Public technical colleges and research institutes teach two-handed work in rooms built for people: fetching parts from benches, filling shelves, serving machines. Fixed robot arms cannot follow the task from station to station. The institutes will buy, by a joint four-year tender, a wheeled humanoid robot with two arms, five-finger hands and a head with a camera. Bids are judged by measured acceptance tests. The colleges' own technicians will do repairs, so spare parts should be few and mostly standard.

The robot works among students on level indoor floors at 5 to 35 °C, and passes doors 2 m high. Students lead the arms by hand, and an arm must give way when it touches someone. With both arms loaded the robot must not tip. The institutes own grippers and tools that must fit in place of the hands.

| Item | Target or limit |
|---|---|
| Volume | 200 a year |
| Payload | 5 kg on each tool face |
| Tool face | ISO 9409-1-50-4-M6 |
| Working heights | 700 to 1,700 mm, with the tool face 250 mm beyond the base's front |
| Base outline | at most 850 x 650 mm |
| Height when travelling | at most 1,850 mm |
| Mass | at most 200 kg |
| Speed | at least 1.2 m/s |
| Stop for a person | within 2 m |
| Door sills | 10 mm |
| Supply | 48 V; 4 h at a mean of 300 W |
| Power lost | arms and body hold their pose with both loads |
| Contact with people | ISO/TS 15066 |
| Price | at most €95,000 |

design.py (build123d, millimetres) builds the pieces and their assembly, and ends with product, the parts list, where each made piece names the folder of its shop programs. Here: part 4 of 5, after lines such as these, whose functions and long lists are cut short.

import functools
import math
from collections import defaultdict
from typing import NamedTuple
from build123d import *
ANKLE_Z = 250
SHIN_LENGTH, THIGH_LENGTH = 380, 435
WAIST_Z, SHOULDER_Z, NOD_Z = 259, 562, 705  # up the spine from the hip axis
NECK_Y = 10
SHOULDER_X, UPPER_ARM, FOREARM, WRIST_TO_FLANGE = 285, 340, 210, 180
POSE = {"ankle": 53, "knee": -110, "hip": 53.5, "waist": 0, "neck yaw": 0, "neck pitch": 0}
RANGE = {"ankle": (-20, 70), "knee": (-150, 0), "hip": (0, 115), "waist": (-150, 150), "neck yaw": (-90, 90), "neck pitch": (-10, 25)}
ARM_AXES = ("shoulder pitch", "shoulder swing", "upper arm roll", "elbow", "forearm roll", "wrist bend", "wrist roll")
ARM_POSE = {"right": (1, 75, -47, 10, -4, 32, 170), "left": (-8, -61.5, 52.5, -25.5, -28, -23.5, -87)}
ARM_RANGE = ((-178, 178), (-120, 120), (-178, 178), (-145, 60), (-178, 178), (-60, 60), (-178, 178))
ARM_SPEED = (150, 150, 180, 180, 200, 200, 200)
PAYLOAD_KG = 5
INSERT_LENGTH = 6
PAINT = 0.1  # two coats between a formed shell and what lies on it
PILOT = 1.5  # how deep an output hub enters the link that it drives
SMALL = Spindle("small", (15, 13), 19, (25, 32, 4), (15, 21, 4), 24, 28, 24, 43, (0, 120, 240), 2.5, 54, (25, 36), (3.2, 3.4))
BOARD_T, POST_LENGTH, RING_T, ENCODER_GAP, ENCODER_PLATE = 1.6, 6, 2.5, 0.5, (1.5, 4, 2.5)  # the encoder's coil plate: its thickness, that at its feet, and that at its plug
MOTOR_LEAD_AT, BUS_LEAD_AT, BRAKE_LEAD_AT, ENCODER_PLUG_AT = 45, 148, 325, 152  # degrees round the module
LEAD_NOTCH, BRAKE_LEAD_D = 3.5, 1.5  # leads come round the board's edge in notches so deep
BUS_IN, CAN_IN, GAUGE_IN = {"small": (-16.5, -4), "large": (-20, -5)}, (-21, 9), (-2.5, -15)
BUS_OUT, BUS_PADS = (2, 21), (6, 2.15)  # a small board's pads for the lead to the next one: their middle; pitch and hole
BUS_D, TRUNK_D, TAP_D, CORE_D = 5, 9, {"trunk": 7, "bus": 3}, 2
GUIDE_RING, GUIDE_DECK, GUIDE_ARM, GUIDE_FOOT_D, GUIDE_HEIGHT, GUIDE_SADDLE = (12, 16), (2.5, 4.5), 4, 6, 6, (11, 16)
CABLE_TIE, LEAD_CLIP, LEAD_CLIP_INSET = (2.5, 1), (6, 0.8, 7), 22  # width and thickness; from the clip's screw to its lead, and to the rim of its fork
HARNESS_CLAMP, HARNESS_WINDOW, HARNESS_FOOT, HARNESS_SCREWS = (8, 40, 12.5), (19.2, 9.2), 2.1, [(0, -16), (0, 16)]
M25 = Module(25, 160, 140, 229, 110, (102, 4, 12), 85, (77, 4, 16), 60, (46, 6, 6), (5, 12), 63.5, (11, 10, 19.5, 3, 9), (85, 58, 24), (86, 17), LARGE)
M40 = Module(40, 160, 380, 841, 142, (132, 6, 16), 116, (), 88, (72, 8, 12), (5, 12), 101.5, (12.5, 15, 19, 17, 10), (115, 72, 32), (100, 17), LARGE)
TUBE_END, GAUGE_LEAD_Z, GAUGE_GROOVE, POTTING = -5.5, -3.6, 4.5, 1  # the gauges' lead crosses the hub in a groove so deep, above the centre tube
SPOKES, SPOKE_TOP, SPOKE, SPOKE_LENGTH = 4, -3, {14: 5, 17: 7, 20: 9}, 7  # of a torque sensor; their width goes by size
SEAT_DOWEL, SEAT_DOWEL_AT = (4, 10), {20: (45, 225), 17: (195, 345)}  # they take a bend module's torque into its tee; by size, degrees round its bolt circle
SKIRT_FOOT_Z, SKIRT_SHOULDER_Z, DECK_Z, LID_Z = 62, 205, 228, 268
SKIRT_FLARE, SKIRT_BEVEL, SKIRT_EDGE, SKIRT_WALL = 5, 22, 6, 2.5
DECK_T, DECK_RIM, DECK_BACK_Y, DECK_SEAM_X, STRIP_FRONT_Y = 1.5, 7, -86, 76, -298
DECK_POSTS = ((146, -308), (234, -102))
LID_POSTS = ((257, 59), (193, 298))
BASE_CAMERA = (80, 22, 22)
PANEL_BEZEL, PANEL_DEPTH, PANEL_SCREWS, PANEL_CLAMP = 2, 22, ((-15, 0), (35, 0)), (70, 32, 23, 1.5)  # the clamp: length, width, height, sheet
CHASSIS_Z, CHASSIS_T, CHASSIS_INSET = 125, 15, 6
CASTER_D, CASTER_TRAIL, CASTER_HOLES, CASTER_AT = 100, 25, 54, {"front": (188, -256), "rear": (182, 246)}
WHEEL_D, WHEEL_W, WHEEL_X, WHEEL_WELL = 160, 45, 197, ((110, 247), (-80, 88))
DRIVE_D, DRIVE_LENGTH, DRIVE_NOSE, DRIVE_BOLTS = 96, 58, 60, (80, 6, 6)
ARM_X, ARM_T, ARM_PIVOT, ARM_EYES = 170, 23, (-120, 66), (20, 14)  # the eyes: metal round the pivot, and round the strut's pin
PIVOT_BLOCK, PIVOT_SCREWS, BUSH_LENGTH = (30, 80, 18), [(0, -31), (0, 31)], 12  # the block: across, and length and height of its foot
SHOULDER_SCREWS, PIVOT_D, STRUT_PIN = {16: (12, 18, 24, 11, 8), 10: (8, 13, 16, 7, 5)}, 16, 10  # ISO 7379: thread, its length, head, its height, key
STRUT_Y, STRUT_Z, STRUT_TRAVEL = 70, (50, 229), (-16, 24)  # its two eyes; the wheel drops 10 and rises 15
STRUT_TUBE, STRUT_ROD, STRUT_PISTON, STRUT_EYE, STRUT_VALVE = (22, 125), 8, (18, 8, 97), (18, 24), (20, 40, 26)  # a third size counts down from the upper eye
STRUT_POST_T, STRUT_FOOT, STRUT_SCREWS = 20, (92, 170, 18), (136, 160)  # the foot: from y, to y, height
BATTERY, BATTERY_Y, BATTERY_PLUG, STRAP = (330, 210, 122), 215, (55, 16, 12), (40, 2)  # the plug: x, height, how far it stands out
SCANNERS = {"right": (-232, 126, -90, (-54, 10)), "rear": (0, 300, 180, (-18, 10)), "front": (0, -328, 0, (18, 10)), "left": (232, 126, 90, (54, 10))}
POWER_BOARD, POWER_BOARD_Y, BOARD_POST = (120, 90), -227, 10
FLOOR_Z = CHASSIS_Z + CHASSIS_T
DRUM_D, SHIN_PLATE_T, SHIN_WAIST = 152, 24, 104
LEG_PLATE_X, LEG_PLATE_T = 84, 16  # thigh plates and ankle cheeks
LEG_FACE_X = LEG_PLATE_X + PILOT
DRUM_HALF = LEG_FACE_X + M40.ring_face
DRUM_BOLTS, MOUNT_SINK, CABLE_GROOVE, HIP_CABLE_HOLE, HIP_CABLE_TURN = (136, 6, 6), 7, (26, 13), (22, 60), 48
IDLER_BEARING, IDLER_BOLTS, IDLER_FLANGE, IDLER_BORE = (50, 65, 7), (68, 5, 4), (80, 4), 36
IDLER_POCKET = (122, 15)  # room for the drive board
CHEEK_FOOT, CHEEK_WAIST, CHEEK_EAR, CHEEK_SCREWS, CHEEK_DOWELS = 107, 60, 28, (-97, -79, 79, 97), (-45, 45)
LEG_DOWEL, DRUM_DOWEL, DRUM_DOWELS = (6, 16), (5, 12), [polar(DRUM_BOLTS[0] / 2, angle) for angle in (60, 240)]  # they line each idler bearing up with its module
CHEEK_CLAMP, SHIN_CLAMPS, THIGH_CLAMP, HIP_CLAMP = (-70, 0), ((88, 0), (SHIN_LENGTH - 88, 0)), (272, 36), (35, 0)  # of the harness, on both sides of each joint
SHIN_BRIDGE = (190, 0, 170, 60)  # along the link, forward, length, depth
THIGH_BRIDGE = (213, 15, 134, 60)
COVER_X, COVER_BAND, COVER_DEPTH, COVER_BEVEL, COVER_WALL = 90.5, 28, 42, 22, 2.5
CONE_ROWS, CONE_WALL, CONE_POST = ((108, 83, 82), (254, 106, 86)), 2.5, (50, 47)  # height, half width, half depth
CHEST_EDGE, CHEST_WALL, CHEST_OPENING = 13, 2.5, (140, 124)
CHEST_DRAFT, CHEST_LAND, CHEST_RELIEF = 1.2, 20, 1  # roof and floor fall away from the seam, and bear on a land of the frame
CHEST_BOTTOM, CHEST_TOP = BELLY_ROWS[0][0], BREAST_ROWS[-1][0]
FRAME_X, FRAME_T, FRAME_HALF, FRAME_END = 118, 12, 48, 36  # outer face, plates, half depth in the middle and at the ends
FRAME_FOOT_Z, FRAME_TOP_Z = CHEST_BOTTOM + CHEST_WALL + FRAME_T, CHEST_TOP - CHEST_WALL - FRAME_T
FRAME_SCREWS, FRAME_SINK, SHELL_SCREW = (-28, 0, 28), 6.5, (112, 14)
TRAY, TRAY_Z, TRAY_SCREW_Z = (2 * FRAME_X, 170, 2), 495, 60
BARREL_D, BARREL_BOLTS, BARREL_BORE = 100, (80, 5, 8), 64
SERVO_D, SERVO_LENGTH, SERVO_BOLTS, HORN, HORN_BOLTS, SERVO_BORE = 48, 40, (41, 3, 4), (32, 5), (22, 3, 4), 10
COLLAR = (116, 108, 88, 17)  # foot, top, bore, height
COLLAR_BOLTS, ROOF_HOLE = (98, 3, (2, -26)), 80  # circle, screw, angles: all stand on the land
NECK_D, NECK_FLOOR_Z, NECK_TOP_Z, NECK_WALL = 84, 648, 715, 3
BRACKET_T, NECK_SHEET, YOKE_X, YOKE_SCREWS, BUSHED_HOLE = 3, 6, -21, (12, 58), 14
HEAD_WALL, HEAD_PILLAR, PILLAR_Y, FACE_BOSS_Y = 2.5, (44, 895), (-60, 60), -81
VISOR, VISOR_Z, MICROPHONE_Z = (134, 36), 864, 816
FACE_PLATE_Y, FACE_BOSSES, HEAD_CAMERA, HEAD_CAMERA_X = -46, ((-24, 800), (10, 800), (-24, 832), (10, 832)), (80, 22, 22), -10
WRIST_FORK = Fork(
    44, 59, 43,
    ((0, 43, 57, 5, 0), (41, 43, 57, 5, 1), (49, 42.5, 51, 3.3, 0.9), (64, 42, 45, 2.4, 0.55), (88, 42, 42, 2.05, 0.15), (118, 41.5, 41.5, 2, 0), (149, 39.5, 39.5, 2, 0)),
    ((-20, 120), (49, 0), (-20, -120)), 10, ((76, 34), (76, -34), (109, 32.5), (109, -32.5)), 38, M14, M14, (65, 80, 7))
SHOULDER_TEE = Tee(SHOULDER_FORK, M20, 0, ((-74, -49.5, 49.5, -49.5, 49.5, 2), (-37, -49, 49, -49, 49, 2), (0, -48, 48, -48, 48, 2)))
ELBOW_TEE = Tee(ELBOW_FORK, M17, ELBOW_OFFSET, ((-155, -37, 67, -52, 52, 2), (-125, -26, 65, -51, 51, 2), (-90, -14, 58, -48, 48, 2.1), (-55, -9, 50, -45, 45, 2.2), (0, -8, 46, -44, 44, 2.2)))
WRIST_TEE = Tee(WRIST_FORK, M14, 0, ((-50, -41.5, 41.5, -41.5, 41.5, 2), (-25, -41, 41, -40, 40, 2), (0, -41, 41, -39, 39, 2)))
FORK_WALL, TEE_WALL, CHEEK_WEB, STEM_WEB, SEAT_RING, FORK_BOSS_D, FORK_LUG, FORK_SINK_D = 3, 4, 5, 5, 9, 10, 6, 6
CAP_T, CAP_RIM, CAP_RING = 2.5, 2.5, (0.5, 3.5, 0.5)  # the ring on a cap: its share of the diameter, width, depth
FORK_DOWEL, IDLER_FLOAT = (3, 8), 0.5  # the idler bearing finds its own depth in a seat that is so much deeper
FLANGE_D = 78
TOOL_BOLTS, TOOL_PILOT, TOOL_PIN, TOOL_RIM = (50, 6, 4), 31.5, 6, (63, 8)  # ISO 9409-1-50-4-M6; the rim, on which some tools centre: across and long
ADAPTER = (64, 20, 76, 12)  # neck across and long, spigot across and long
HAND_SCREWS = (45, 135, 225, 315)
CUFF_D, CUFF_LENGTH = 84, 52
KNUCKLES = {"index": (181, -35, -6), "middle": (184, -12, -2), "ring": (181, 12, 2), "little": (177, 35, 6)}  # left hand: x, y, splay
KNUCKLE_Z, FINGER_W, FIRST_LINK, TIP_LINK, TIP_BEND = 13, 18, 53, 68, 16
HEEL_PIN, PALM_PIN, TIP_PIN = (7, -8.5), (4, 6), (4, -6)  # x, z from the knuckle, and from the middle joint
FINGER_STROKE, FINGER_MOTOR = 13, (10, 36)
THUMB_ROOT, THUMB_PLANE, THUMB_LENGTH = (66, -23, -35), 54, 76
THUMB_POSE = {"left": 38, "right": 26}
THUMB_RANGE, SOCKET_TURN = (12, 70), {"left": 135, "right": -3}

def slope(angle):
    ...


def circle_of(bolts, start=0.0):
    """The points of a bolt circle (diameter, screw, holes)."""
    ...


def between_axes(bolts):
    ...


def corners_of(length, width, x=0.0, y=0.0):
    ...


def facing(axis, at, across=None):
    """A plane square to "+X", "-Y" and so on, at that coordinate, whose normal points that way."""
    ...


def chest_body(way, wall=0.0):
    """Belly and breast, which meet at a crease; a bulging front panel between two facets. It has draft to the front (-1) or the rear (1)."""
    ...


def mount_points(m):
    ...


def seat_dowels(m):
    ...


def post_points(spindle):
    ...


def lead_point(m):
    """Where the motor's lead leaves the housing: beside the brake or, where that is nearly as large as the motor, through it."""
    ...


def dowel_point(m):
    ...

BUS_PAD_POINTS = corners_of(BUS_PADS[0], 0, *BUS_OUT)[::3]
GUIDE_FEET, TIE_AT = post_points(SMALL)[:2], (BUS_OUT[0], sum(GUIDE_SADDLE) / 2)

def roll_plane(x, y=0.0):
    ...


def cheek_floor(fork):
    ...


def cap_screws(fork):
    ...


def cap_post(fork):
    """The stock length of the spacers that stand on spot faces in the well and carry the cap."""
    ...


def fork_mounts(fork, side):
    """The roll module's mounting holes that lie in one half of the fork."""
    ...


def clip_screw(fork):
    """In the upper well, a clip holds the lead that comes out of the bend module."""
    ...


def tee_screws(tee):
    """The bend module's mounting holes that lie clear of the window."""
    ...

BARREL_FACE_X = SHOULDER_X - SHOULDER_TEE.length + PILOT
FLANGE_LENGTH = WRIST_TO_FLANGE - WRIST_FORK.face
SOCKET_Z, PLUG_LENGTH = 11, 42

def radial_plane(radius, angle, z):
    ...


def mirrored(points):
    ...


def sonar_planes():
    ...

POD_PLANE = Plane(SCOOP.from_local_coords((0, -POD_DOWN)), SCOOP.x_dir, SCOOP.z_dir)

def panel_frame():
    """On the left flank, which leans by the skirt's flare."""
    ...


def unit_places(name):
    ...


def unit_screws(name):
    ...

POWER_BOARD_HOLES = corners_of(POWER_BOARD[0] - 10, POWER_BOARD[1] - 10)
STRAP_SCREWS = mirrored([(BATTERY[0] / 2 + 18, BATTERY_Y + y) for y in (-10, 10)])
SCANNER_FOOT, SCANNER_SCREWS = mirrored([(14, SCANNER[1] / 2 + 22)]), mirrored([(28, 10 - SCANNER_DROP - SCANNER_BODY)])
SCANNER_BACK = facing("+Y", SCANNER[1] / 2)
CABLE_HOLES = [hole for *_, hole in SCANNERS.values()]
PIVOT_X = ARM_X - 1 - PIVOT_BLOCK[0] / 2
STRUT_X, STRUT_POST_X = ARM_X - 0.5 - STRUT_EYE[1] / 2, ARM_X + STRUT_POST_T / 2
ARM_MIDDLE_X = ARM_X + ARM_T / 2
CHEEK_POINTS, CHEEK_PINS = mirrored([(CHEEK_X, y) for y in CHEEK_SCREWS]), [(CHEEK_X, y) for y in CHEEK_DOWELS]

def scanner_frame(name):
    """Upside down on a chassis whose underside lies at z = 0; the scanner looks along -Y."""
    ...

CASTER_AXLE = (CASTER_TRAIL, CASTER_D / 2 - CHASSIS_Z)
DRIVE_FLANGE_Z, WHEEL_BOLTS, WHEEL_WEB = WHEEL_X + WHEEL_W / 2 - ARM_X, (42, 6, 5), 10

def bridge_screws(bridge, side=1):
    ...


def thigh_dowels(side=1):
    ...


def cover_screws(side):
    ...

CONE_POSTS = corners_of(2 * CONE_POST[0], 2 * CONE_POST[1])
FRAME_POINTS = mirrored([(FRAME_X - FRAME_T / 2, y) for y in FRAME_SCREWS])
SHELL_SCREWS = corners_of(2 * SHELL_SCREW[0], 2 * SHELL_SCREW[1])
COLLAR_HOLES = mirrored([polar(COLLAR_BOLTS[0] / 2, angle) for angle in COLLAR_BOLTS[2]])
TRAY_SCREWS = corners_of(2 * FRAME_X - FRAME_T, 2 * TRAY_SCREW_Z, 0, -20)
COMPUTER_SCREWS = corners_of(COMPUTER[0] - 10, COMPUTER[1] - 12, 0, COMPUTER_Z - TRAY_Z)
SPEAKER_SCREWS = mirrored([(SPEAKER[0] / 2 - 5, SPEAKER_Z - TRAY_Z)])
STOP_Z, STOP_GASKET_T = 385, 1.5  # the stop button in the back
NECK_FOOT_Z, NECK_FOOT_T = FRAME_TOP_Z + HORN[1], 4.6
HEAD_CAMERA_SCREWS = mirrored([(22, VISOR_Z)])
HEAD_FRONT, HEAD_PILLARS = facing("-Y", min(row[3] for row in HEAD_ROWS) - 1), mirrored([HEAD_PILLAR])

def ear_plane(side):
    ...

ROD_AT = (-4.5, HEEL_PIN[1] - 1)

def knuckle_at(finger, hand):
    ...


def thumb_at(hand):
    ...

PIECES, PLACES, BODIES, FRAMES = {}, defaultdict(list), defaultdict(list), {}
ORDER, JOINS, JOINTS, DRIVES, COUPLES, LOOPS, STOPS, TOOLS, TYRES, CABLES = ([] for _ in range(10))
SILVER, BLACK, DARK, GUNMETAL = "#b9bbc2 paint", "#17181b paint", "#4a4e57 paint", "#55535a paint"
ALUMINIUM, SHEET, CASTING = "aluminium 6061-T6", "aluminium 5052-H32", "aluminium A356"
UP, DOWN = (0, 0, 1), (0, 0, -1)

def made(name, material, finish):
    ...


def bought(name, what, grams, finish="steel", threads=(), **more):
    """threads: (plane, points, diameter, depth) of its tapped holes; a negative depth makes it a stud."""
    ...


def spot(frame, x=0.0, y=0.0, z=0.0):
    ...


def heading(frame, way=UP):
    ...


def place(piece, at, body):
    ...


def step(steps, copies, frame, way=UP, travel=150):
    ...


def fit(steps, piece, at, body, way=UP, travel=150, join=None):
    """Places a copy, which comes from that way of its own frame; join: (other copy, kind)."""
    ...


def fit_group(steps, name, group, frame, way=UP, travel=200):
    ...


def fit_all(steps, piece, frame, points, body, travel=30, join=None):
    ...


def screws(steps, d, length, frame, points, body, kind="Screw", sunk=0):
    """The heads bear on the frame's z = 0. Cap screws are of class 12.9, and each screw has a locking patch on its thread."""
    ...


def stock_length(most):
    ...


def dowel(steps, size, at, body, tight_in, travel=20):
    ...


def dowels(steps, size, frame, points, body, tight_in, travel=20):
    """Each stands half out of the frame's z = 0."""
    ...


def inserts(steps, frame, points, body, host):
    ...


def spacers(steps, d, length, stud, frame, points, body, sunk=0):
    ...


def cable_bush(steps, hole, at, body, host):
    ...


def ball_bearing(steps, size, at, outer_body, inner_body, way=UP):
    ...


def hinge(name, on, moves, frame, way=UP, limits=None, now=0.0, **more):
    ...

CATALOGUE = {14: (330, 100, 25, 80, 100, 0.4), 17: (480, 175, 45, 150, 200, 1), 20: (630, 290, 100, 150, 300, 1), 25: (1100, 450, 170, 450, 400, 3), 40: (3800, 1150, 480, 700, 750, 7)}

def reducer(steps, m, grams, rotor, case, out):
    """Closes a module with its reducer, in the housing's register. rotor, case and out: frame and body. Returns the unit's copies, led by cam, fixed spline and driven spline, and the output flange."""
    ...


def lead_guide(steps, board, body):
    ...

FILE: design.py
def module(steps, joint, m, case, case_body, out, out_body, speed):
    """Builds a joint module aside and slides it into its link. case and out: its frame on the link that holds it, and on the one that it drives."""
    s, group, rotor_body, size = m.spindle, [], joint + " rotor", m.size
    reducer_g, stator_g, rotor_g, brake_g, watts, holds = CATALOGUE[size]
    FRAMES[joint] = (m, case, case_body, out, out_body)
    housing = fit(group, made(f"Motor housing {size}", ALUMINIUM, "aluminium"), case, case_body)
    rear = ball_bearing(group, s.bearing, case * Pos(0, 0, m.floor - s.bearing[2]), case_body, rotor_body)
    motor = f"frameless torque motor {m.motor[0]} x {m.motor[2]}, 48 V {watts} W, with thermistor"
    stator = fit(group, bought(f"Stator {size}", motor, stator_g, "copper"), case, case_body, join=(housing, "glue"))
    spindle = []
    shaft = fit(spindle, made(f"Rotor shaft {size}", "alloy steel 42CrMo4", "steel"), case, rotor_body)
    rotor = fit(spindle, bought(f"Rotor {size}", motor, rotor_g, "blackened steel"), case, rotor_body, join=(shaft, "glue"))
    seal = bought(f"Shaft seal {s.name}", "rotary shaft seal {} x {} x 3.5".format(*s.tube_bearing), 1, "black rubber", material="rubber NBR")
    fit(spindle, seal, case * Pos(0, 0, m.cam_hub[1] - s.tube_bearing[2]), rotor_body, travel=20, join=(shaft, "press"))
    fit_group(group, joint + " spindle", spindle, case)
    front = ball_bearing(group, s.bearing, case * Pos(0, 0, m.shield), case_body, rotor_body)
    shield = fit(group, made(f"End shield {size}", ALUMINIUM, "aluminium"), case, case_body, join=(housing, "press"))
    JOINS.extend([[rear[0], housing, "glue"], [front[0], shield, "glue"], [rear[1], shaft, "press"], [front[1], shaft, "press"]])

    unit, flange = reducer(group, m, reducer_g, (case, rotor_body), (case, case_body), (out, out_body))
    tube = fit(group, made(f"Centre tube {size}", "stainless steel 304", "steel"), out, out_body, DOWN, join=(flange, "glue"))
    steady = ball_bearing(group, s.tube_bearing, case * Pos(0, 0, m.shaft_end), rotor_body, out_body, DOWN)
    JOINS.extend([[unit[0], shaft, "glue"], [steady[0], shaft, "glue"], [steady[1], tube, "glue"]])
    dowel(group, m.dowel, out * Pos(*dowel_point(m), -0.6 * m.dowel[1]), out_body, flange)

    brake, back = f"spring-applied brake {m.brake[0]} x {m.brake[1]}, 48 V, {holds} N m", case * Pos(0, 0, m.back)
    pair = [place(bought(f"Brake {m.brake[0]}", brake, 0.94 * brake_g, "blackened steel"), back, case_body), place(bought(f"Brake disc {m.brake[0]}", brake, 0.06 * brake_g), back, rotor_body)]
    step(group, pair, case, DOWN, 50)
    JOINS.append([pair[1], shaft, "glue"])
    spacers(group, s.post_screw, POST_LENGTH, m.brake[1] + 5, case * Pos(0, 0, m.brake_back) * Rot(180, 0, 0), post_points(s), case_body)
    track, encoder = Pos(0, 0, m.track), f"dual inductive absolute encoder {s.ring_d[1]}, 19 bits, without magnets"
    fit(group, bought(f"Motor encoder ring {s.name}", f"outer target ring of a {encoder}", s.ring_d[1] / 5, "aluminium"), case * track, rotor_body, DOWN, 30, (shaft, "glue"))
    fit(group, bought(f"Output encoder ring {s.name}", f"inner target ring of a {encoder}", s.ring_d[0] / 10, "aluminium"), out * track, out_body, DOWN, 30, (tube, "glue"))
    fit(group, bought(f"Encoder plate {s.name}", f"read plate of a {encoder}, 3.3 V, SPI", s.ring_d[1] / 6, "green plastic"), case * track * Pos(0, 0, -ENCODER_GAP), case_body, DOWN, 30)
    board = case * Pos(0, 0, m.board) * Rot(180, 0, 0)
    fit(group, made(f"Drive board {s.name}", "FR4", "green plastic"), board, case_body, travel=30)
    screws(group, s.post_screw, 10, board * Pos(0, 0, BOARD_T), [p for p in post_points(s) if p not in GUIDE_FEET], case_body)
    if s is SMALL:
        lead_guide(group, board * Pos(0, 0, BOARD_T), case_body)
    fit_group(steps, joint + " module", group, case)

    hinge(rotor_body, case_body, rotor_body, case)
    turns = -m.ratio if m.cup else m.ratio + 1
    ratio, moved = (turns, unit[2]) if JOINTS[-2]["on"] == case_body else (-turns, unit[1])
    COUPLES.append({"follows": rotor_body, "drive": joint, "ratio": ratio, "between": [unit[0], moved], "unit": True})
    DRIVES.append({"joint": joint, "by": [stator, rotor], "rated": m.rated, "peak": m.peak, "speed": speed, "brake": True})


def mount(steps, joint, through=0.0, points=None):
    """Screws a module into the link that holds it."""
    m, case, body = FRAMES[joint][:3]
    screws(steps, m.mount[1], stock_length(through + m.ring_face - m.seat + max(3 * m.mount[1], 10)), case * Pos(0, 0, m.ring_face + through), points or mount_points(m), body)


def couple(steps, joint, web):
    """Screws a link, whose web is so thick, onto a module's output."""
    m, _, _, out, body = FRAMES[joint]
    screws(steps, m.hub[1], stock_length(web + m.stack[0]), out * Pos(0, 0, web), between_axes(m.hub), body)


UNDER_CHASSIS = Pos(0, 0, CHASSIS_Z) * Rot(0, 180, 0)


def caster(name, top):
    what, axle = f"swivel castor {CASTER_D} x 30, {CHASSIS_Z} high, polyurethane, 150 kg", top * Pos(0, *CASTER_AXLE) * Rot(0, 90, 0)
    unit = [place(bought("Caster plate", what, 200, "zinc steel"), top, "base"), place(bought("Caster fork", what, 280, "zinc steel"), top, name),
            place(bought("Caster wheel", what, 300, "dark grey plastic"), axle, f"{name} wheel")]
    step(ORDER, unit, top, DOWN)
    screws(ORDER, 6, 12, top * Pos(0, 0, -3) * Rot(0, 180, 0), corners_of(CASTER_HOLES, CASTER_HOLES), "base")
    hinge(name, "base", name, top)
    hinge(f"{name} wheel", name, f"{name} wheel", axle)
    TYRES.append([f"{name} wheel", unit[2]])


def shoulder_screw(steps, name, d, at, body):
    thread, length = SHOULDER_SCREWS[d][:2]
    what = f"shoulder screw ISO 7379 {d} x 25, M{thread}"
    fit(steps, bought(name, what, round(0.33 * d * d), "blackened steel", [(Plane.XY, [(0, 0)], thread, -length)]), at, body, travel=45)


def build_strut(name, side, arm_body):
    """Its gas presses the drive wheel down. Without current its valve is shut, and the wheel stands as rigid as the casters."""
    tube, rod, (low, high) = f"{name} strut", f"{name} strut rod", (Pos(side * STRUT_X, STRUT_Y, z) for z in STRUT_Z)
    fit(ORDER, made("Strut post", ALUMINIUM, "aluminium"), Pos(side * STRUT_POST_X, 0, 0), "base")
    screws(ORDER, 6, 30, Pos(side * STRUT_POST_X, 0, FLOOR_Z + STRUT_FOOT[2]), [(0, y) for y in STRUT_SCREWS], "base")
    what = "lockable gas strut 8/22, stroke 40, 200 N, oil damped, with solenoid valve 48 V 8 W as its brake"
    unit = [place(bought("Strut tube", what, 260, "black paint"), high, tube), place(bought("Strut rod", what, 70, "chrome"), high, rod)]
    step(ORDER, unit, high, UP, 200)
    for z, body in zip(STRUT_Z, (arm_body, "base")):
        shoulder_screw(ORDER, "Strut screw", STRUT_PIN, Plane(origin=(side * ARM_X, STRUT_Y, z), z_dir=(-side, 0, 0)).location, body)
    hinge(tube, "base", tube, high, (1, 0, 0))
    JOINTS.append({"name": f"{name} suspension", "type": "slide", "on": tube, "moves": rod, "at": spot(high, z=-STRUT_TUBE[1]), "axis": UP, "range": STRUT_TRAVEL, "holds_by": unit})
    STOPS.extend({"joint": f"{name} suspension", "at": at, "between": unit} for at in STRUT_TRAVEL)
    LOOPS.append({"between": [rod, arm_body], "at": spot(low), "axis": (1, 0, 0)})


def build_wheel(name, side):
    arm_body, wheel_body, group = f"{name} swing arm", f"{name} wheel", []
    outward = lambda x, y, z: Plane(origin=(side * x, y, z), x_dir=(0, 1, 0), z_dir=(side, 0, 0)).location
    axle, pivot, block = outward(ARM_X, 0, WHEEL_D / 2), outward(ARM_X - 1, *ARM_PIVOT), Pos(side * PIVOT_X, ARM_PIVOT[0]) * UNDER_CHASSIS
    arm = fit(group, made("Swing arm", ALUMINIUM, "aluminium"), Pos(side * ARM_MIDDLE_X, 0, 0), arm_body)
    hinge(arm_body, "base", arm_body, Pos(side * ARM_MIDDLE_X, *ARM_PIVOT), (1, 0, 0))
    for flank in (Pos(0, 0, 1) * Rot(180, 0, 0), Pos(0, 0, 1 + ARM_T)):
        fit(group, bought("Pivot bush", "flanged plain bush 16 x 18 x 12", 7, "bronze"), pivot * flank, arm_body, travel=30, join=(arm, "press"))
    drive = "wheel drive 48 V 200 W: brushless motor, planetary gearbox 16:1, brake, encoder"
    unit = [place(bought("Wheel drive", drive, 1900, "aluminium", [(Plane.XY, circle_of(DRIVE_BOLTS), 6, 14)]), axle, arm_body),
            place(bought("Wheel flange", drive, 350, threads=[(Plane.XY.offset(DRIVE_FLANGE_Z), circle_of(WHEEL_BOLTS), 6, 11.5)]), axle, wheel_body)]
    step(group, unit, axle, DOWN, 60)
    screws(group, 6, 35, axle * Pos(0, 0, ARM_T), circle_of(DRIVE_BOLTS), arm_body)
    tyre = fit(group, bought("Wheel", "drive wheel 160 x 45, polyurethane on aluminium", 1100, "#c8642a plastic"), axle * Pos(0, 0, DRIVE_FLANGE_Z), wheel_body, travel=40)
    screws(group, 6, 20, axle * Pos(0, 0, DRIVE_FLANGE_Z + WHEEL_WEB), circle_of(WHEEL_BOLTS), wheel_body)
    fit(group, made("Pivot block", "steel C45", "zinc steel"), block, "base", DOWN, 100)
    shoulder_screw(group, "Pivot screw", PIVOT_D, pivot, "base")
    fit_group(ORDER, f"{name} wheel set", group, UNDER_CHASSIS)
    screws(ORDER, 8, 30, block * Pos(0, 0, PIVOT_BLOCK[2]), PIVOT_SCREWS, "base")
    build_strut(name, side, arm_body)
    hinge(wheel_body, arm_body, wheel_body, Pos(side * ARM_X, 0, WHEEL_D / 2), (1, 0, 0))
    DRIVES.append({"joint": wheel_body, "by": unit, "rated": 10, "peak": 30, "speed": 1070, "brake": True})
    TYRES.append([wheel_body, tyre])


def build_chassis():
    """Wheels and scanners go on while the chassis lies on trestles, the electrics once it stands."""
    floor = Pos(0, 0, FLOOR_Z)
    chassis = fit(ORDER, made("Chassis", "mild steel S235", BLACK), Pos(0, 0, CHASSIS_Z), "base")
    for name, points in (("Deck post", DECK_POSTS), ("Lid post", LID_POSTS)):
        fit_all(ORDER, made(name, ALUMINIUM, "aluminium"), floor, mirrored(points), "base", 170)
        screws(ORDER, 6, 25, UNDER_CHASSIS, mirrored(points), "base")
    for name, side in (("left", 1), ("right", -1)):
        for end, (x, y) in CASTER_AT.items():
            caster(f"{name} {end} caster", Pos(side * x, y, CHASSIS_Z))
        build_wheel(name, side)
    scanner = bought("Laser scanner", "safety laser scanner 270 degrees, protective field 3 m, two safe outputs, 24 V 4 W", 650, "black plastic", [(SCANNER_BACK, SCANNER_SCREWS, 4, 8)])
    for name in SCANNERS:
        group, at = [], Pos(0, 0, CHASSIS_Z) * scanner_frame(name)
        fit(group, made("Scanner bracket", SHEET, "aluminium"), at, "base")
        fit(group, scanner, at, "base", (0, -1, 0))
        screws(group, 4, 10, at * SCANNER_BACK.offset(BRACKET_T).location, SCANNER_SCREWS, "base")
        fit_group(ORDER, f"{name} scanner", group, at)
        screws(ORDER, 4, 10, at * Pos(0, 0, BRACKET_T), SCANNER_FOOT, "base")
    for at in CABLE_HOLES:
        cable_bush(ORDER, BUSHED_HOLE, floor * Pos(*at), "base", chassis)
    dowels(ORDER, LEG_DOWEL, floor, CHEEK_PINS, "base", chassis)
    units = {"Motion controller": ("fanless motion controller 24 V 35 W with two terminated CAN FD ports and an Ethernet switch", 900),
             "Wheel driver": ("two-axis servo driver 48 V 2 x 15 A with brake and valve outputs, and an input that feeds the brakes alone", 500),
             "Converter": ("DC converter 48 V to 24 V 400 W", 350), "Contactor": ("DC contactor unit 48 V 80 A with precharge and mirror contact, coil 24 V", 300),
             "Safety relay": ("configurable safety relay 24 V with eight two-channel inputs, delayed outputs and contactor monitoring", 250),
             "Braking resistor": ("braking resistor 5 ohm 100 W with chopper", 220), "Fuse block": ("fuse block 58 V with a through bar 80 A and fused taps 20, 10, 5 and 2 A", 200),
             "Trunk fuse": ("covered holder with a bolted MIDI fuse 58 V 60 A and a return stud, M5", 90)}
    for name, (what, grams) in units.items():
        for at in unit_places(name):
            fit(ORDER, bought(name, what, grams, "dark grey paint"), floor * at, "base")
            screws(ORDER, 4, 10, floor * at * Pos(0, 0, 3), unit_screws(name), "base")
    board = floor * Pos(0, POWER_BOARD_Y, 0)
    spacers(ORDER, 3, BOARD_POST, 6, board, POWER_BOARD_HOLES, "base")
    fit(ORDER, made("Power board", "FR4", "green plastic"), board * Pos(0, 0, BOARD_POST), "base")
    screws(ORDER, 3, 6, board * Pos(0, 0, BOARD_POST + BOARD_T), POWER_BOARD_HOLES, "base")
    fit(ORDER, bought("Battery", "LiFePO4 battery 48 V 30 Ah with management board, protection, thermistor and 80 A fuse", 13500, "black plastic"), floor * Pos(0, BATTERY_Y, 0), "base")
    fit(ORDER, made("Battery strap", "galvanised steel DX51D", "zinc steel"), floor * Pos(0, BATTERY_Y, 0), "base", travel=170)
    screws(ORDER, 5, 10, floor * Pos(0, 0, STRAP[1]), STRAP_SCREWS, "base")


def depth_camera():
    return bought("Depth camera", "stereo depth camera, USB 5 V 2 W", 70, "black plastic", [(facing("-Z", -BASE_CAMERA[2]), mirrored([(22, 0)]), 3, 6)])


def build_skirt():
    group = []
    skirt = fit(group, made("Skirt", "ABS", SILVER), Pos(), "base")
    pod = fit(group, made("Sensor pod", "ABS", SILVER), POD_PLANE.location, "base", travel=30, join=(skirt, "glue"))
    fit(group, depth_camera(), POD_PLANE.location, "base", DOWN, 220, (pod, "glue"))
    for plane in sonar_planes():
        fit(group, bought("Ultrasonic sensor", "twin ultrasonic sensor 24 V", 25, "#6b4a3c plastic"), plane.location, "base", travel=30, join=(skirt, "glue"))
    panel = "panel with main switch, hold-to-run key switch for override and brake release, charging socket 48 V 15 A, Ethernet, USB and video"
    fit(group, bought("Service panel", panel, 160, "black plastic", [(facing("-Z", -PANEL_DEPTH), PANEL_SCREWS, 4, 7)]), panel_frame(), "base", travel=40)
    clamp = panel_frame() * Pos(0, 0, -SKIRT_WALL - PANEL_CLAMP[2])
    group.append({"put": [place(made("Panel clamp", "galvanised steel DX51D", "zinc steel"), clamp, "base")], "path": [heading(clamp, (0, 0, -30)), [0, 0, -220]]})
    screws(group, 4, 10, clamp * Rot(180, 0, 0), PANEL_SCREWS, "base")
    for name, way, length in (("Front bumper", -1, 880), ("Rear bumper", 1, 580)):
        strip = bought(name, f"self-adhesive safety edge 20 x 11 with switch strip, {length} long", length / 5, "black rubber", material="rubber EPDM")
        fit(group, strip, Pos(), "base", (0, way, 0), 250, (skirt, "glue"))
    fit(group, made("Middle deck", SHEET, DARK), Pos(0, 0, DECK_Z), "base", join=(skirt, "glue"))
    fit_group(ORDER, "skirt", group, Pos(), travel=230)


def close_base():
    """Once the leg is screwed down and its cables are plugged in."""
    for at in (Pos(0, 0, DECK_Z), Pos(0, 0, DECK_Z + DECK_T) * Rot(0, 180, 0)):
        ORDER.append({"put": [place(made("Side deck", SHEET, DARK), at, "base")], "path": [[0, 0, 10], heading(at, (250, -60, 0))]})
    ORDER.append({"put": [place(made("Lid", SHEET, DARK), Pos(0, 0, PAINT), "base")], "path": [[0, 0, 45], [0, 450, 0]]})
    for z, points in ((DECK_Z, DECK_POSTS), (LID_Z + PAINT, LID_POSTS)):
        screws(ORDER, 4, 12, Pos(0, 0, z + DECK_T), mirrored(points), "base", "Button screw")


ANKLE = Pos(0, 0, ANKLE_Z)
SHIN = ANKLE * Rot(POSE["ankle"], 0, 0)
KNEE = SHIN * Pos(0, 0, SHIN_LENGTH)
THIGH = KNEE * Rot(POSE["knee"], 0, 0)
HIP = THIGH * Pos(0, 0, THIGH_LENGTH)
PELVIS = HIP * Rot(POSE["hip"], 0, 0)
CHEST = PELVIS * Rot(0, 0, POSE["waist"])
NECK = CHEST * Pos(0, NECK_Y, 0) * Rot(0, 0, POSE["neck yaw"])
HEAD = NECK * Pos(0, 0, NOD_Z) * Rot(POSE["neck pitch"], 0, 0) * Pos(0, -NECK_Y, -NOD_Z)


def across(link, x):
    """The frame of a leg plate whose inner face lies at x."""
    return link * Plane(origin=(x, 0, 0), x_dir=(0, 0, 1), z_dir=(math.copysign(1, x), 0, 0)).location


def harness_clamp(steps, face, at, body):
    fit(steps, bought("Harness clamp", "rubber-lined saddle clamp for a flat bundle 19 x 9", 6, "black plastic"), face * Pos(*at), body, travel=30)
    screws(steps, 4, 10, face * Pos(*at, HARNESS_FOOT), HARNESS_SCREWS, body, sunk=IDLER_POCKET[1])


def idler_plate(steps, name, link, body, clamps):
    """The harness is clamped into it before it goes on."""
    group, frame = [], across(link, -DRUM_HALF)
    plate = fit(group, made(name, ALUMINIUM, BLACK), frame, body)
    for at in clamps:
        harness_clamp(group, frame * Pos(0, 0, IDLER_POCKET[1]) * Rot(180, 0, 0), at, body)
    fit_group(steps, name.lower(), group, frame)
    return plate


def close_drum(steps, plate, link, body, outer_body):
    """Screws an idler plate onto a drum and bonds the idler bearing in."""
    top = across(link, -DRUM_HALF - SHIN_PLATE_T)
    screws(steps, DRUM_BOLTS[1], 30, top * Pos(0, 0, -6.5), between_axes(DRUM_BOLTS), body)
    outer, inner = ball_bearing(steps, IDLER_BEARING, top * Pos(0, 0, -IDLER_BEARING[2]), body, outer_body)
    JOINS.append([outer, plate, "glue"])
    return inner


def idler_stub(steps, link, body, ring):
    frame = across(link, -LEG_PLATE_X)
    stub = fit(steps, made("Idler stub", "aluminium 7075-T6", "aluminium"), frame, body, travel=40, join=(ring, "press"))
    cable_bush(steps, IDLER_BORE, frame * Pos(0, 0, LEG_PLATE_T + IDLER_FLANGE[1]), body, stub)
    screws(steps, IDLER_BOLTS[1], 16, frame * Pos(0, 0, LEG_PLATE_T + IDLER_FLANGE[1]), between_axes(IDLER_BOLTS), body)


def leg_joint(steps, joint, on, moves, case, case_body, out):
    hinge(joint, on, moves, case, (1, 0, 0), RANGE[joint], POSE[joint])
    module(steps, joint, M40, across(case, LEG_FACE_X), case_body, across(out, LEG_FACE_X), on if case_body == moves else moves, 45)


def build_leg():
    """The idler plates go on last, over boards that are already plugged in."""
    shin, rings, knee = [], {}, KNEE * Rot(180, 0, 0)
    fit(shin, made("Shin drive plate", ALUMINIUM, BLACK), across(SHIN, DRUM_HALF), "shin")
    for joint, on, moves, case, out in (("ankle", "base", "shin", SHIN, ANKLE), ("knee", "shin", "thigh", knee, THIGH)):
        drum = fit(filled := [], made("Leg drum", ALUMINIUM, BLACK), across(case, LEG_FACE_X), "shin")
        dowels(filled, DRUM_DOWEL, across(case, -DRUM_HALF), DRUM_DOWELS, "shin", drum)
        leg_joint(filled, joint, on, moves, case, "shin", out)
        fit_group(shin, f"{joint} drum", filled, SHIN, (-1, 0, 0))
        mount(shin, joint, SHIN_PLATE_T - MOUNT_SINK)
    fit(shin, made("Shin bridge", ALUMINIUM, BLACK), across(SHIN, 0), "shin", DOWN)
    plate = idler_plate(shin, "Shin idler plate", SHIN, "shin", SHIN_CLAMPS)
    for joint, case, outer_body, side in (("ankle", SHIN, "base", 1), ("knee", knee, "thigh", -1)):
        rings[joint] = close_drum(shin, plate, case, "shin", outer_body)
        screws(shin, 8, 30, across(SHIN, side * (DRUM_HALF + SHIN_PLATE_T - 9)), bridge_screws(SHIN_BRIDGE), "shin")
    cheeks = [fit(shin, made(f"Ankle {name} cheek", ALUMINIUM, BLACK), across(ANKLE, side * LEG_PLATE_X), "base", travel=30) for name, side in (("drive", 1), ("idler", -1))]
    couple(shin, "ankle", LEG_PLATE_T - PILOT)
    fit(shin, made("Ankle cap", "ABS", BLACK), across(ANKLE, LEG_PLATE_X + LEG_PLATE_T), "base", travel=30, join=(cheeks[0], "glue"))
    idler_stub(shin, ANKLE, "base", rings["ankle"])
    harness_clamp(shin, across(ANKLE, -LEG_PLATE_X - LEG_PLATE_T), CHEEK_CLAMP, "base")
    fit_group(ORDER, "shin", shin, ANKLE)
    screws(ORDER, 8, 40, Pos(0, 0, FLOOR_Z + CHEEK_EAR), CHEEK_POINTS, "base")

    hip = []
    barrel = fit(hip, made("Hip barrel", CASTING, BLACK), across(PELVIS, LEG_FACE_X), "pelvis")
    dowels(hip, DRUM_DOWEL, across(PELVIS, -DRUM_HALF), DRUM_DOWELS, "pelvis", barrel)
    leg_joint(hip, "hip", "thigh", "pelvis", PELVIS, "pelvis", HIP)
    fit(hip, made("Hip drive ring", ALUMINIUM, BLACK), across(PELVIS, DRUM_HALF), "pelvis")
    mount(hip, "hip", SHIN_PLATE_T - MOUNT_SINK)
    disc = idler_plate(hip, "Hip idler disc", PELVIS, "pelvis", [HIP_CLAMP])
    rings["hip"] = close_drum(hip, disc, PELVIS, "pelvis", "thigh")
    hinge("waist", "pelvis", "chest", PELVIS * Pos(0, 0, WAIST_Z), UP, RANGE["waist"], POSE["waist"])
    module(hip, "waist", M25, PELVIS * Pos(0, 0, WAIST_Z), "pelvis", CHEST * Pos(0, 0, WAIST_Z), "chest", 90)
    mount(hip, "waist")

    fit(ORDER, made("Thigh drive plate", ALUMINIUM, BLACK), across(THIGH, LEG_PLATE_X), "thigh")
    couple(ORDER, "knee", LEG_PLATE_T - PILOT)
    bridge = fit(pinned := [], made("Thigh bridge", ALUMINIUM, BLACK), across(THIGH, 0), "thigh")
    for side in (1, -1):
        dowels(pinned, LEG_DOWEL, across(THIGH, side * LEG_PLATE_X), thigh_dowels(side), "thigh", bridge)
    fit_group(ORDER, "thigh bridge", pinned, THIGH, (-1, 0, 0))
    screws(ORDER, 8, 30, across(THIGH, LEG_PLATE_X + LEG_PLATE_T), bridge_screws(THIGH_BRIDGE), "thigh")
    fit_group(ORDER, "hip", hip, PELVIS, (-1, 0, 0))
    couple(ORDER, "hip", LEG_PLATE_T - PILOT)
    fit(ORDER, made("Thigh idler plate", ALUMINIUM, BLACK), across(THIGH, -LEG_PLATE_X), "thigh")
    screws(ORDER, 8, 30, across(THIGH, -LEG_PLATE_X - LEG_PLATE_T), bridge_screws(THIGH_BRIDGE, -1), "thigh")
    for joint, link in (("knee", THIGH), ("hip", HIP)):
        idler_stub(ORDER, link, "thigh", rings[joint])
    harness_clamp(ORDER, across(THIGH, -LEG_PLATE_X - LEG_PLATE_T), THIGH_CLAMP, "thigh")
    for name, side in (("Left", 1), ("Right", -1)):
        spacers(ORDER, 4, 30, 8, across(THIGH, side * (LEG_PLATE_X + LEG_PLATE_T)), cover_screws(side), "thigh")
        fit(ORDER, made(f"{name} thigh cover", "ABS", SILVER), across(THIGH, side * COVER_X), "thigh")
        screws(ORDER, 4, 10, across(THIGH, side * (COVER_X + COVER_DEPTH)), cover_screws(side), "thigh", "Button screw")


def arm_root(arm):
    return CHEST * Pos(0, 0, SHOULDER_Z) * Rot(0, 0, 180 * (arm == "right"))


def neck_servo(steps, joint, at, on, moves, way):
    what = "hollow geared bus servo 48 x 44, 24 V, 36:1, with encoder"
    unit = [place(bought("Neck servo", what, 230, "black paint", [(end, between_axes(SERVO_BOLTS), 3, 6) for end in (Plane.XY, facing("-Z", -SERVO_LENGTH))]), at, on),
            place(bought("Neck servo horn", what, 30, threads=[(Plane.XY.offset(HORN[1]), between_axes(HORN_BOLTS), 3, HORN[1] - 0.1)]), at, moves)]
    step(steps, unit, at, way, 60)
    hinge(joint, on, moves, at, UP, RANGE[joint], POSE[joint])
    DRIVES.append({"joint": joint, "by": unit, "rated": 2, "peak": 5, "speed": 90})


def build_chest_frame():
    frame, under = [], CHEST * Pos(0, 0, FRAME_FOOT_Z - FRAME_T) * Rot(0, 180, 0)
    fit(frame, made("Chest foot plate", ALUMINIUM, "aluminium"), CHEST, "chest")
    for arm in ARM_POSE:
        side, root = [], arm_root(arm)
        fit(side, made("Chest side plate", ALUMINIUM, "aluminium"), root * Pos(FRAME_X - FRAME_T / 2, 0, -SHOULDER_Z), "chest")
        fit(side, made("Shoulder barrel", ALUMINIUM, SILVER), root * roll_plane(BARREL_FACE_X).location, "chest")
        screws(side, BARREL_BOLTS[1], 20, root * facing("-X", FRAME_X - FRAME_T).location, between_axes(BARREL_BOLTS), "chest")
        fit_group(frame, f"{arm} shoulder", side, CHEST)
    screws(frame, 5, 16, under * Pos(0, 0, -FRAME_SINK), FRAME_POINTS, "chest")
    for at in CONE_POSTS:
        fit(frame, made("Cone post", ALUMINIUM, "aluminium"), CHEST * Pos(*at), "chest", DOWN, 20)
    screws(frame, 4, 20, CHEST * Pos(0, 0, FRAME_FOOT_Z), CONE_POSTS, "chest")
    fit(frame, made("Waist cone", "ABS", "#1c1c22 plastic"), CHEST, "chest", DOWN, 160)
    screws(frame, 4, 10, CHEST * Pos(0, 0, CONE_ROWS[0][0]) * Rot(0, 180, 0), CONE_POSTS, "chest", "Button screw")
    fit_group(ORDER, "chest frame", frame, CHEST)
    couple(ORDER, "waist", FRAME_T - PILOT)
    roof, top = [], CHEST * Pos(0, 0, FRAME_TOP_Z + FRAME_T)
    fit(roof, made("Chest top plate", ALUMINIUM, "aluminium"), CHEST, "chest")
    neck_servo(roof, "neck yaw", CHEST * Pos(0, NECK_Y, FRAME_TOP_Z), "chest", "neck", DOWN)
    screws(roof, 3, 12, top * Pos(0, NECK_Y, -5), between_axes(SERVO_BOLTS), "chest")
    fit_group(ORDER, "chest roof", roof, CHEST, travel=60)
    screws(ORDER, 5, 16, top * Pos(0, 0, -FRAME_SINK), FRAME_POINTS, "chest")


def close_chest():
    loads = ((-1, bought("Speaker", "twin speaker with amplifier 24 V 10 W", 150, "black plastic", [(Plane.XY.offset(9), SPEAKER_SCREWS, 4, 9)]), SPEAKER_SCREWS),
             (1, bought("Computer", "perception computer with fan 48 V 60 W", 900, "dark grey paint", [(Plane.XY.offset(9), COMPUTER_SCREWS, 4, 9)]), COMPUTER_SCREWS))
    for side, load, points in loads:
        tray, at = [], CHEST * Plane(origin=(0, side * FRAME_HALF, TRAY_Z), x_dir=(-side, 0, 0), z_dir=(0, side, 0)).location
        fit(tray, made("Chest tray", SHEET, BLACK), at, "chest")
        fit(tray, load, at * Pos(0, 0, TRAY[2]), "chest")
        screws(tray, 4, 10, at * Rot(0, 180, 0), points, "chest")
        if side < 0:
            what = "bus junction with cable glands, CAN FD hub, DC converter 48 V to 24 V 250 W, and outputs fused at 20 A for each arm and the waist"
            fit(tray, bought("Junction", what, 450, "dark grey paint", [(Plane.XY.offset(9), COMPUTER_SCREWS, 4, 9)]), at * Rot(0, 180, 0), "chest")
            screws(tray, 4, 10, at * Pos(0, 0, TRAY[2]), COMPUTER_SCREWS, "chest")
        fit_group(ORDER, f"{load.lower()} tray", tray, at)
        screws(ORDER, 4, 10, at * Pos(0, 0, TRAY[2]), TRAY_SCREWS, "chest", "Button screw")
    fit(ORDER, made("Chest front", "ABS", SILVER), CHEST, "chest", (0, -1, 0))
    back = []
    fit(back, made("Chest back", "ABS", SILVER), CHEST, "chest")
    point, normal = max(chest_body(1).find_intersection_points(Axis((0, 0, STOP_Z), (0, 1, 0))), key=lambda hit: hit[0].Y)
    stop = CHEST * Plane(origin=point, x_dir=(1, 0, 0), z_dir=normal).location
    button = "emergency stop button 22, head 40, two break contacts 24 V"
    fit(back, bought("Stop button gasket", "panel gasket 22 x 30 x 1.5", 0.6, "black rubber", material="rubber EPDM"), stop, "chest", travel=20)
    fit(back, bought("Stop button", button, 45, "#c0281e plastic", [(Plane.XY, [(0, 0)], 22, -12)]), stop * Pos(0, 0, STOP_GASKET_T), "chest", travel=50)
    fit(back, bought("Stop button nut", "ring nut M22 x 1", 3, "black plastic", [(Plane.XY, [(0, 0)], 22, 5)]), stop * Pos(0, 0, -CHEST_WALL - 0.1), "chest", DOWN, 110)
    fit_group(ORDER, "chest back", back, CHEST, (0, 1, 0))
    ridge = CHEST_LAND * slope(CHEST_DRAFT)
    screws(ORDER, 4, 10, CHEST * Pos(0, 0, CHEST_BOTTOM - ridge / 2) * Rot(0, 180, 0), SHELL_SCREWS, "chest", "Button screw")
    collar = CHEST * Pos(0, NECK_Y, CHEST_TOP + ridge + PAINT)
    fit(ORDER, made("Collar", ALUMINIUM, SILVER), collar, "chest")
    screws(ORDER, COLLAR_BOLTS[1], 16, collar * Pos(0, 0, COLLAR[3] - 10), COLLAR_HOLES, "chest")


def build_head():
    fit(ORDER, made("Neck column", ALUMINIUM, BLACK), NECK, "neck")
    screws(ORDER, 3, 8, NECK * Pos(0, 0, NECK_FOOT_Z + NECK_FOOT_T), between_axes(HORN_BOLTS), "neck")
    nod, servo = [], NECK * Pos(0, 0, NOD_Z) * roll_plane(YOKE_X + SERVO_LENGTH).location
    front, behind = HEAD * facing("-Y", FACE_PLATE_Y).location, HEAD * facing("+Y", FACE_PLATE_Y).location
    from_behind = lambda points: [(x, -z) for x, z in points]
    yoke = fit(nod, made("Neck yoke", SHEET, BLACK), NECK, "neck")
    cable_bush(nod, BUSHED_HOLE, NECK * Pos(0, 0, NECK_FLOOR_Z + NECK_SHEET), "neck", yoke)
    neck_servo(nod, "neck pitch", servo, "neck", "head", UP)
    screws(nod, 3, 10, servo * Pos(0, 0, -SERVO_LENGTH - NECK_SHEET) * Rot(180, 0, 0), between_axes(SERVO_BOLTS), "neck")
    bracket = fit(nod, made("Head bracket", SHEET, BLACK), HEAD, "head", (1, 0, 0))
    screws(nod, 3, 10, servo * Pos(0, 0, HORN[1] + NECK_SHEET), between_axes(HORN_BOLTS), "head")
    fit(nod, depth_camera(), front * Pos(HEAD_CAMERA_X, VISOR_Z, HEAD_CAMERA[2]), "head")
    screws(nod, 3, 10, behind * Pos(HEAD_CAMERA_X, 0, NECK_SHEET), from_behind(HEAD_CAMERA_SCREWS), "head")
    fit(nod, bought("Microphones", "self-adhesive microphone array, USB 5 V", 8, "black plastic"), front * Pos(HEAD_CAMERA_X, MICROPHONE_Z, 0), "head", join=(bracket, "glue"))
    fit_group(ORDER, "nod", nod, NECK)
    screws(ORDER, 4, 12, NECK * Pos(0, 0, NECK_FLOOR_Z + NECK_SHEET), corners_of(*YOKE_SCREWS), "neck")
    mask = []
    face = fit(mask, made("Face shell", "ABS", SILVER), HEAD, "head")
    for points, (start, end) in ((FACE_BOSSES, (FACE_BOSS_Y, FACE_PLATE_Y)), (HEAD_PILLARS, PILLAR_Y)):
        inserts(mask, boss := HEAD * facing("+Y", start).location, from_behind(points), "head", face)
        spacers(mask, 4, end - start, INSERT_LENGTH, boss, from_behind(points), "head")
    fit(mask, made("Visor", "PC", "#3a3a46 plastic"), HEAD, "head", (0, -1, 0), 60, (face, "glue"))
    for side in (1, -1):
        fit(mask, made("Ear", "ABS", SILVER), HEAD * ear_plane(side).location, "head", travel=40, join=(face, "glue"))
    fit_group(ORDER, "face", mask, HEAD, (0, -1, 0))
    screws(ORDER, 4, 12, behind * Pos(0, 0, NECK_SHEET), from_behind(FACE_BOSSES), "head")
    fit(ORDER, made("Skull", "ABS", SILVER), HEAD, "head", (0, 1, 0))
    screws(ORDER, 4, 10, HEAD * facing("+Y", PILLAR_Y[1] + HEAD_WALL).location, from_behind(HEAD_PILLARS), "head")


HAND = "five-finger linkage hand, 48 V 1.5 A, CAN, six lead screw actuators"

def build_finger(name, on, at):
    """The actuator pulls the heel of the first link; the crossed coupler curls the tip."""
    rod, link, tip, coupler = (f"{name} {part}" for part in ("rod", "link", "tip", "coupler"))
    middle, sideways = at * Pos(FIRST_LINK, 0, 0), (0, 1, 0)
    copies = [place(bought("Finger actuator", HAND, 18), at, on), place(bought("Finger rod", HAND, 2), at, rod), place(bought("Finger link", HAND, 12, "#77757c paint"), at, link),
              place(bought("Finger tip", HAND, 12, "#38373d paint"), middle, tip), place(bought("Finger coupler", HAND, 2), at, coupler)]
    JOINTS.append({"name": name, "type": "slide", "on": on, "moves": rod, "at": spot(at, -18, *ROD_AT), "axis": heading(at, (-1, 0, 0)), "range": [0, FINGER_STROKE]})
    hinge(link, on, link, at, sideways)
    hinge(tip, link, tip, middle, sideways)
    hinge(coupler, on, coupler, at * Pos(PALM_PIN[0], 2.3, PALM_PIN[1]), sideways)
    LOOPS.append({"between": [rod, link], "type": "slot", "at": spot(at, HEEL_PIN[0], ROD_AT[0], HEEL_PIN[1]), "axis": heading(at, sideways), "along": heading(at)})
    LOOPS.append({"between": [coupler, tip], "at": spot(middle, TIP_PIN[0], 2.3, TIP_PIN[1]), "axis": heading(at, sideways)})
    DRIVES.append({"joint": name, "by": copies[:2], "rated": 80, "peak": 150, "speed": 18})
    return copies


def build_hand(arm, at, body):
    hand, thumb = (1 if arm == "left" else -1), f"{arm} thumb swing"
    root = at * thumb_at(hand) * Rot(0, -THUMB_POSE[arm], 0)
    unit = [place(bought(f"{arm.title()} palm", HAND, 560, GUNMETAL), at, body), place(bought("Thumb base", HAND, 50, GUNMETAL), root, thumb)]
    hinge(thumb, body, thumb, root, (0, -1, 0), THUMB_RANGE, THUMB_POSE[arm])
    DRIVES.append({"joint": thumb, "by": unit[:], "rated": 1, "peak": 2, "speed": 120})
    unit += build_finger(f"{arm} thumb", thumb, root * Pos(THUMB_LENGTH, 0, 0))
    for finger in KNUCKLES:
        unit += build_finger(f"{arm} {finger}", body, at * knuckle_at(finger, hand))
    step(ORDER, unit, at, (1, 0, 0), 30)


def close_fork(name, tee, link, inner_body, body):
    """The lower half, with the idler bearing pressed onto it, comes onto the dowels and into the tee; then both caps."""
    fork, frame, half = tee.fork, FRAMES[body], []
    lower = fit(half, made(f"{name} fork lower", CASTING, SILVER), frame, body)
    outer, inner = ball_bearing(half, fork.idler, frame * Pos(0, 0, -tee.half), inner_body, body)
    JOINS.extend([[inner, lower, "press"], [outer, link, "glue"]])
    fit_group(ORDER, f"{body} lower half", half, frame, DOWN, 70)
    screws(ORDER, 3, 12, frame * Rot(180, 0, 0) * Pos(0, 0, FORK_LUG), [(x, -y) for x, y in fork.screws], body, sunk=fork.height)
    for over in (0, 180):
        cap = frame * Rot(over, 0, 0) * Pos(0, 0, fork.height)
        spacers(ORDER, 3, cap_post(fork), 4, cap * Pos(0, 0, -CAP_T - cap_post(fork)), cap_screws(fork), body, fork.height)
        fit(ORDER, made("Small cap" if fork is WRIST_FORK else "Large cap", ALUMINIUM, "#d4d2d6 paint"), cap, body, travel=20)
        screws(ORDER, 3, 6, cap, cap_screws(fork), body, "Sunk screw")


def build_arm(arm):
    """A roll module, then three times over: the tee on it, a bend module in the tee, and the fork round that and the next roll module."""
    joints, angles = [f"{arm} {axis}" for axis in ARM_AXES], ARM_POSE[arm]
    bodies = ["chest", *(f"{arm} {link}" for link in ("shoulder tee", "shoulder fork", "upper arm", "elbow fork", "forearm", "wrist fork", "hand"))]

    def drive(k, case, m, points=None, clocked=0):
        hinge(joints[k], bodies[k], bodies[k + 1], case, UP, ARM_RANGE[k], angles[k])
        module(ORDER, joints[k], m, case, bodies[k], case * Rot(0, 0, angles[k] + clocked), bodies[k + 1], ARM_SPEED[k])
        mount(ORDER, joints[k], points=points)

    frame = arm_root(arm)
    drive(0, frame * roll_plane(BARREL_FACE_X).location, SHOULDER_TEE.roll)
    for k, name, tee, reach in ((0, "Shoulder", SHOULDER_TEE, SHOULDER_X), (2, "Elbow", ELBOW_TEE, UPPER_ARM), (4, "Wrist", WRIST_TEE, FOREARM)):
        fork, inner = tee.fork, frame * Rot(angles[k], 0, 0) * Pos(reach, -tee.offset, 0)
        frame = inner * Rot(0, 0, angles[k + 1])
        FRAMES[bodies[k + 1]], FRAMES[bodies[k + 2]] = inner, frame
        link = fit(ORDER, made(f"{name} tee", CASTING, SILVER), inner, bodies[k + 1], (1, 0, 0), 30)
        couple(ORDER, joints[k], STEM_WEB)
        dowels(ORDER, SEAT_DOWEL, inner * Pos(0, 0, fork.gap + PILOT + fork.bend.seat), seat_dowels(fork.bend), bodies[k + 1], link, 60)
        drive(k + 1, inner * Pos(0, 0, fork.gap + PILOT), fork.bend, tee_screws(tee))
        fit(ORDER, made(f"{name} plug", "ABS", SILVER), inner, bodies[k + 1], (1, 0, 0), 30, (link, "glue"))
        upper = fit(half := [], made(f"{name} fork upper", CASTING, SILVER), frame, bodies[k + 2])
        dowels(half, FORK_DOWEL, frame * Rot(180, 0, 0), fork.dowels, bodies[k + 2], upper)
        fit_group(ORDER, f"{bodies[k + 2]} upper half", half, frame, travel=70)
        couple(ORDER, joints[k + 1], CHEEK_WEB)
        clip = frame * Pos(*clip_screw(fork), cheek_floor(fork))
        fit(ORDER, bought("Lead clip", "nylon P-clip for a lead of 5", 0.3, "white plastic", material="PA6"), clip, bodies[k + 2], travel=30)
        screws(ORDER, 3, 8, clip * Pos(0, 0, 2 * LEAD_CLIP[1]), [(0, 0)], bodies[k + 2], sunk=10)
        # The roll module is screwed into the upper half and plugged in while its board lies open.
        drive(k + 2, frame * roll_plane(fork.face).location, fork.roll, fork_mounts(fork, 1), SOCKET_TURN[arm] * (fork is WRIST_FORK))
        close_fork(name, tee, link, bodies[k + 1], bodies[k + 2])
        mount(ORDER, joints[k + 2], points=fork_mounts(fork, -1))

    turned, hand = FRAMES[joints[6]][3:]
    FRAMES[hand] = turned
    flange = fit(ORDER, made("Tool flange", ALUMINIUM, "aluminium"), turned, hand, travel=30)
    couple(ORDER, joints[6], STEM_WEB)
    plug = bought("Hand plug", "M8 panel socket with 3 A fuse and plug, 48 V", 20, "chrome", [(Plane.XY, [(0, 0)], 10, -8)])
    fit(ORDER, plug, turned * radial_plane(FLANGE_D / 2, 0, SOCKET_Z).location, hand, travel=20)
    tool = turned * Pos(0, 0, FLANGE_LENGTH)
    dowel(ORDER, (TOOL_PIN, 12), tool * Pos(0, TOOL_BOLTS[0] / 2, -7), hand, flange)
    fit(ORDER, made("Hand adapter", ALUMINIUM, "aluminium"), tool, hand, travel=20)
    screws(ORDER, TOOL_BOLTS[1], 16, tool * Pos(0, 0, 6), between_axes(TOOL_BOLTS), hand)
    FRAMES[f"{arm} palm"] = palm = frame * Rot(angles[6], 0, 0) * Pos(WRIST_TO_FLANGE + ADAPTER[1], 0, 0)
    build_hand(arm, palm, hand)
    for angle in HAND_SCREWS:
        screws(ORDER, 3, 8, tool * radial_plane(CUFF_D / 2 - 1.5, angle, ADAPTER[1] + ADAPTER[3] / 2).location, [(0, 0)], hand, "Button screw")
    TOOLS.append({"on": flange, "at": spot(tool), "payload_kg": PAYLOAD_KG})


def stance(*angles):
    return {joint: angle - POSE[joint] for joint, angle in zip(POSE, angles)}


def arms(*angles):
    """The right arm at these angles, and the left one as its mirror image."""
    return {f"{arm} {axis}": sign * angle - now for arm, sign in (("right", 1), ("left", -1)) for axis, angle, now in zip(ARM_AXES, angles, ARM_POSE[arm])}


def grip(stroke, spread):
    """The right hand's three-finger grip."""
    moves = {"index": stroke, "middle": stroke, "thumb": stroke / 5, "thumb swing": spread - THUMB_POSE["right"]}
    return {f"right {finger}": value for finger, value in moves.items()}


def copies(name, piece):
    return [at * piece for at in PLACES[name]]


# ================================================================ cables, but for the leads of the hands
def cable(d, *runs, finish="black rubber", hanging=False):
    """runs: (body, frame, corners...). Each corner is rounded to a little over three diameters; a hanging cable curves freely through them."""
    way, through = [(body, Vector(spot(frame, *p))) for body, frame, *points in runs for p in points], []
    legs = [(b[1] - a[1]).normalized() for a, b in zip(way, way[1:])]
    for (body, at), before, after in zip(way, [legs[0], *legs], [*legs, legs[-1]]):
        reach = 3.1 * d * slope(before.get_angle(after) / 2)
        ends = [(at - before * reach, before), (at + after * reach, after)] if reach > 1 and not hanging else [(at, (before + after).normalized())]
        through += [[body, [round(v, 2) for v in point], [round(v, 4) for v in along]] for point, along in ends]
    CABLES.append({"d": d, "finish": finish, "through": through})


def on_board(m, at, above=0.0):
    """In a module's frame: the point so far above a place on the top of its board."""
    return at[0], -at[1], m.board - BOARD_T - above


def module_leads(joint):
    """From stator and brake to the notches in front of their sockets, and from the torque sensor down the centre tube."""
    m, case, body, out, out_body = FRAMES[joint]
    d, motor, notch = m.spindle.motor_lead[0], lead_point(m), m.spindle.board_d / 2 - LEAD_NOTCH
    cable(d, (body, case, (*motor, m.floor + 1), (*motor, m.brake_back - 1), on_board(m, polar(notch + 1.7, -MOTOR_LEAD_AT))), finish="orange rubber")
    brake = polar(min(m.brake[0] / 2 - 2, notch + 2), BRAKE_LEAD_AT)
    cable(BRAKE_LEAD_D, (body, case, (*brake, m.brake_back), on_board(m, polar(notch + BRAKE_LEAD_D, -BRAKE_LEAD_AT))), finish="red rubber")
    if m.size in SPOKE:
        x, y = GAUGE_IN
        cable(1.4, (out_body, out, (-m.spindle.tube[1] / 2, 0, GAUGE_LEAD_Z), (-2.5, -2, GAUGE_LEAD_Z), (-1.5, -4, -16)),
              (body, case, on_board(m, (x, 2), -12), on_board(m, (x, 2), 2), on_board(m, GAUGE_IN, 1.5)), finish="grey rubber")


def from_board(joint):
    """The first run of a bus lead: its cores rise from the pads of a small board; it is tied to the guide's saddle, and bends into the centre tube."""
    m, case, body = FRAMES[joint][:3]
    x, high = BUS_OUT[0], GUIDE_HEIGHT + BUS_D / 2
    for at, side in zip(BUS_PAD_POINTS, (-1, 1)):
        cable(CORE_D, (body, case, on_board(m, at), on_board(m, at, high), on_board(m, (x + side * CORE_D / 2, TIE_AT[1]), high)))
    return body, case, on_board(m, (x, GUIDE_SADDLE[1]), high), on_board(m, (x, -3), high), on_board(m, (x, -3), -20)
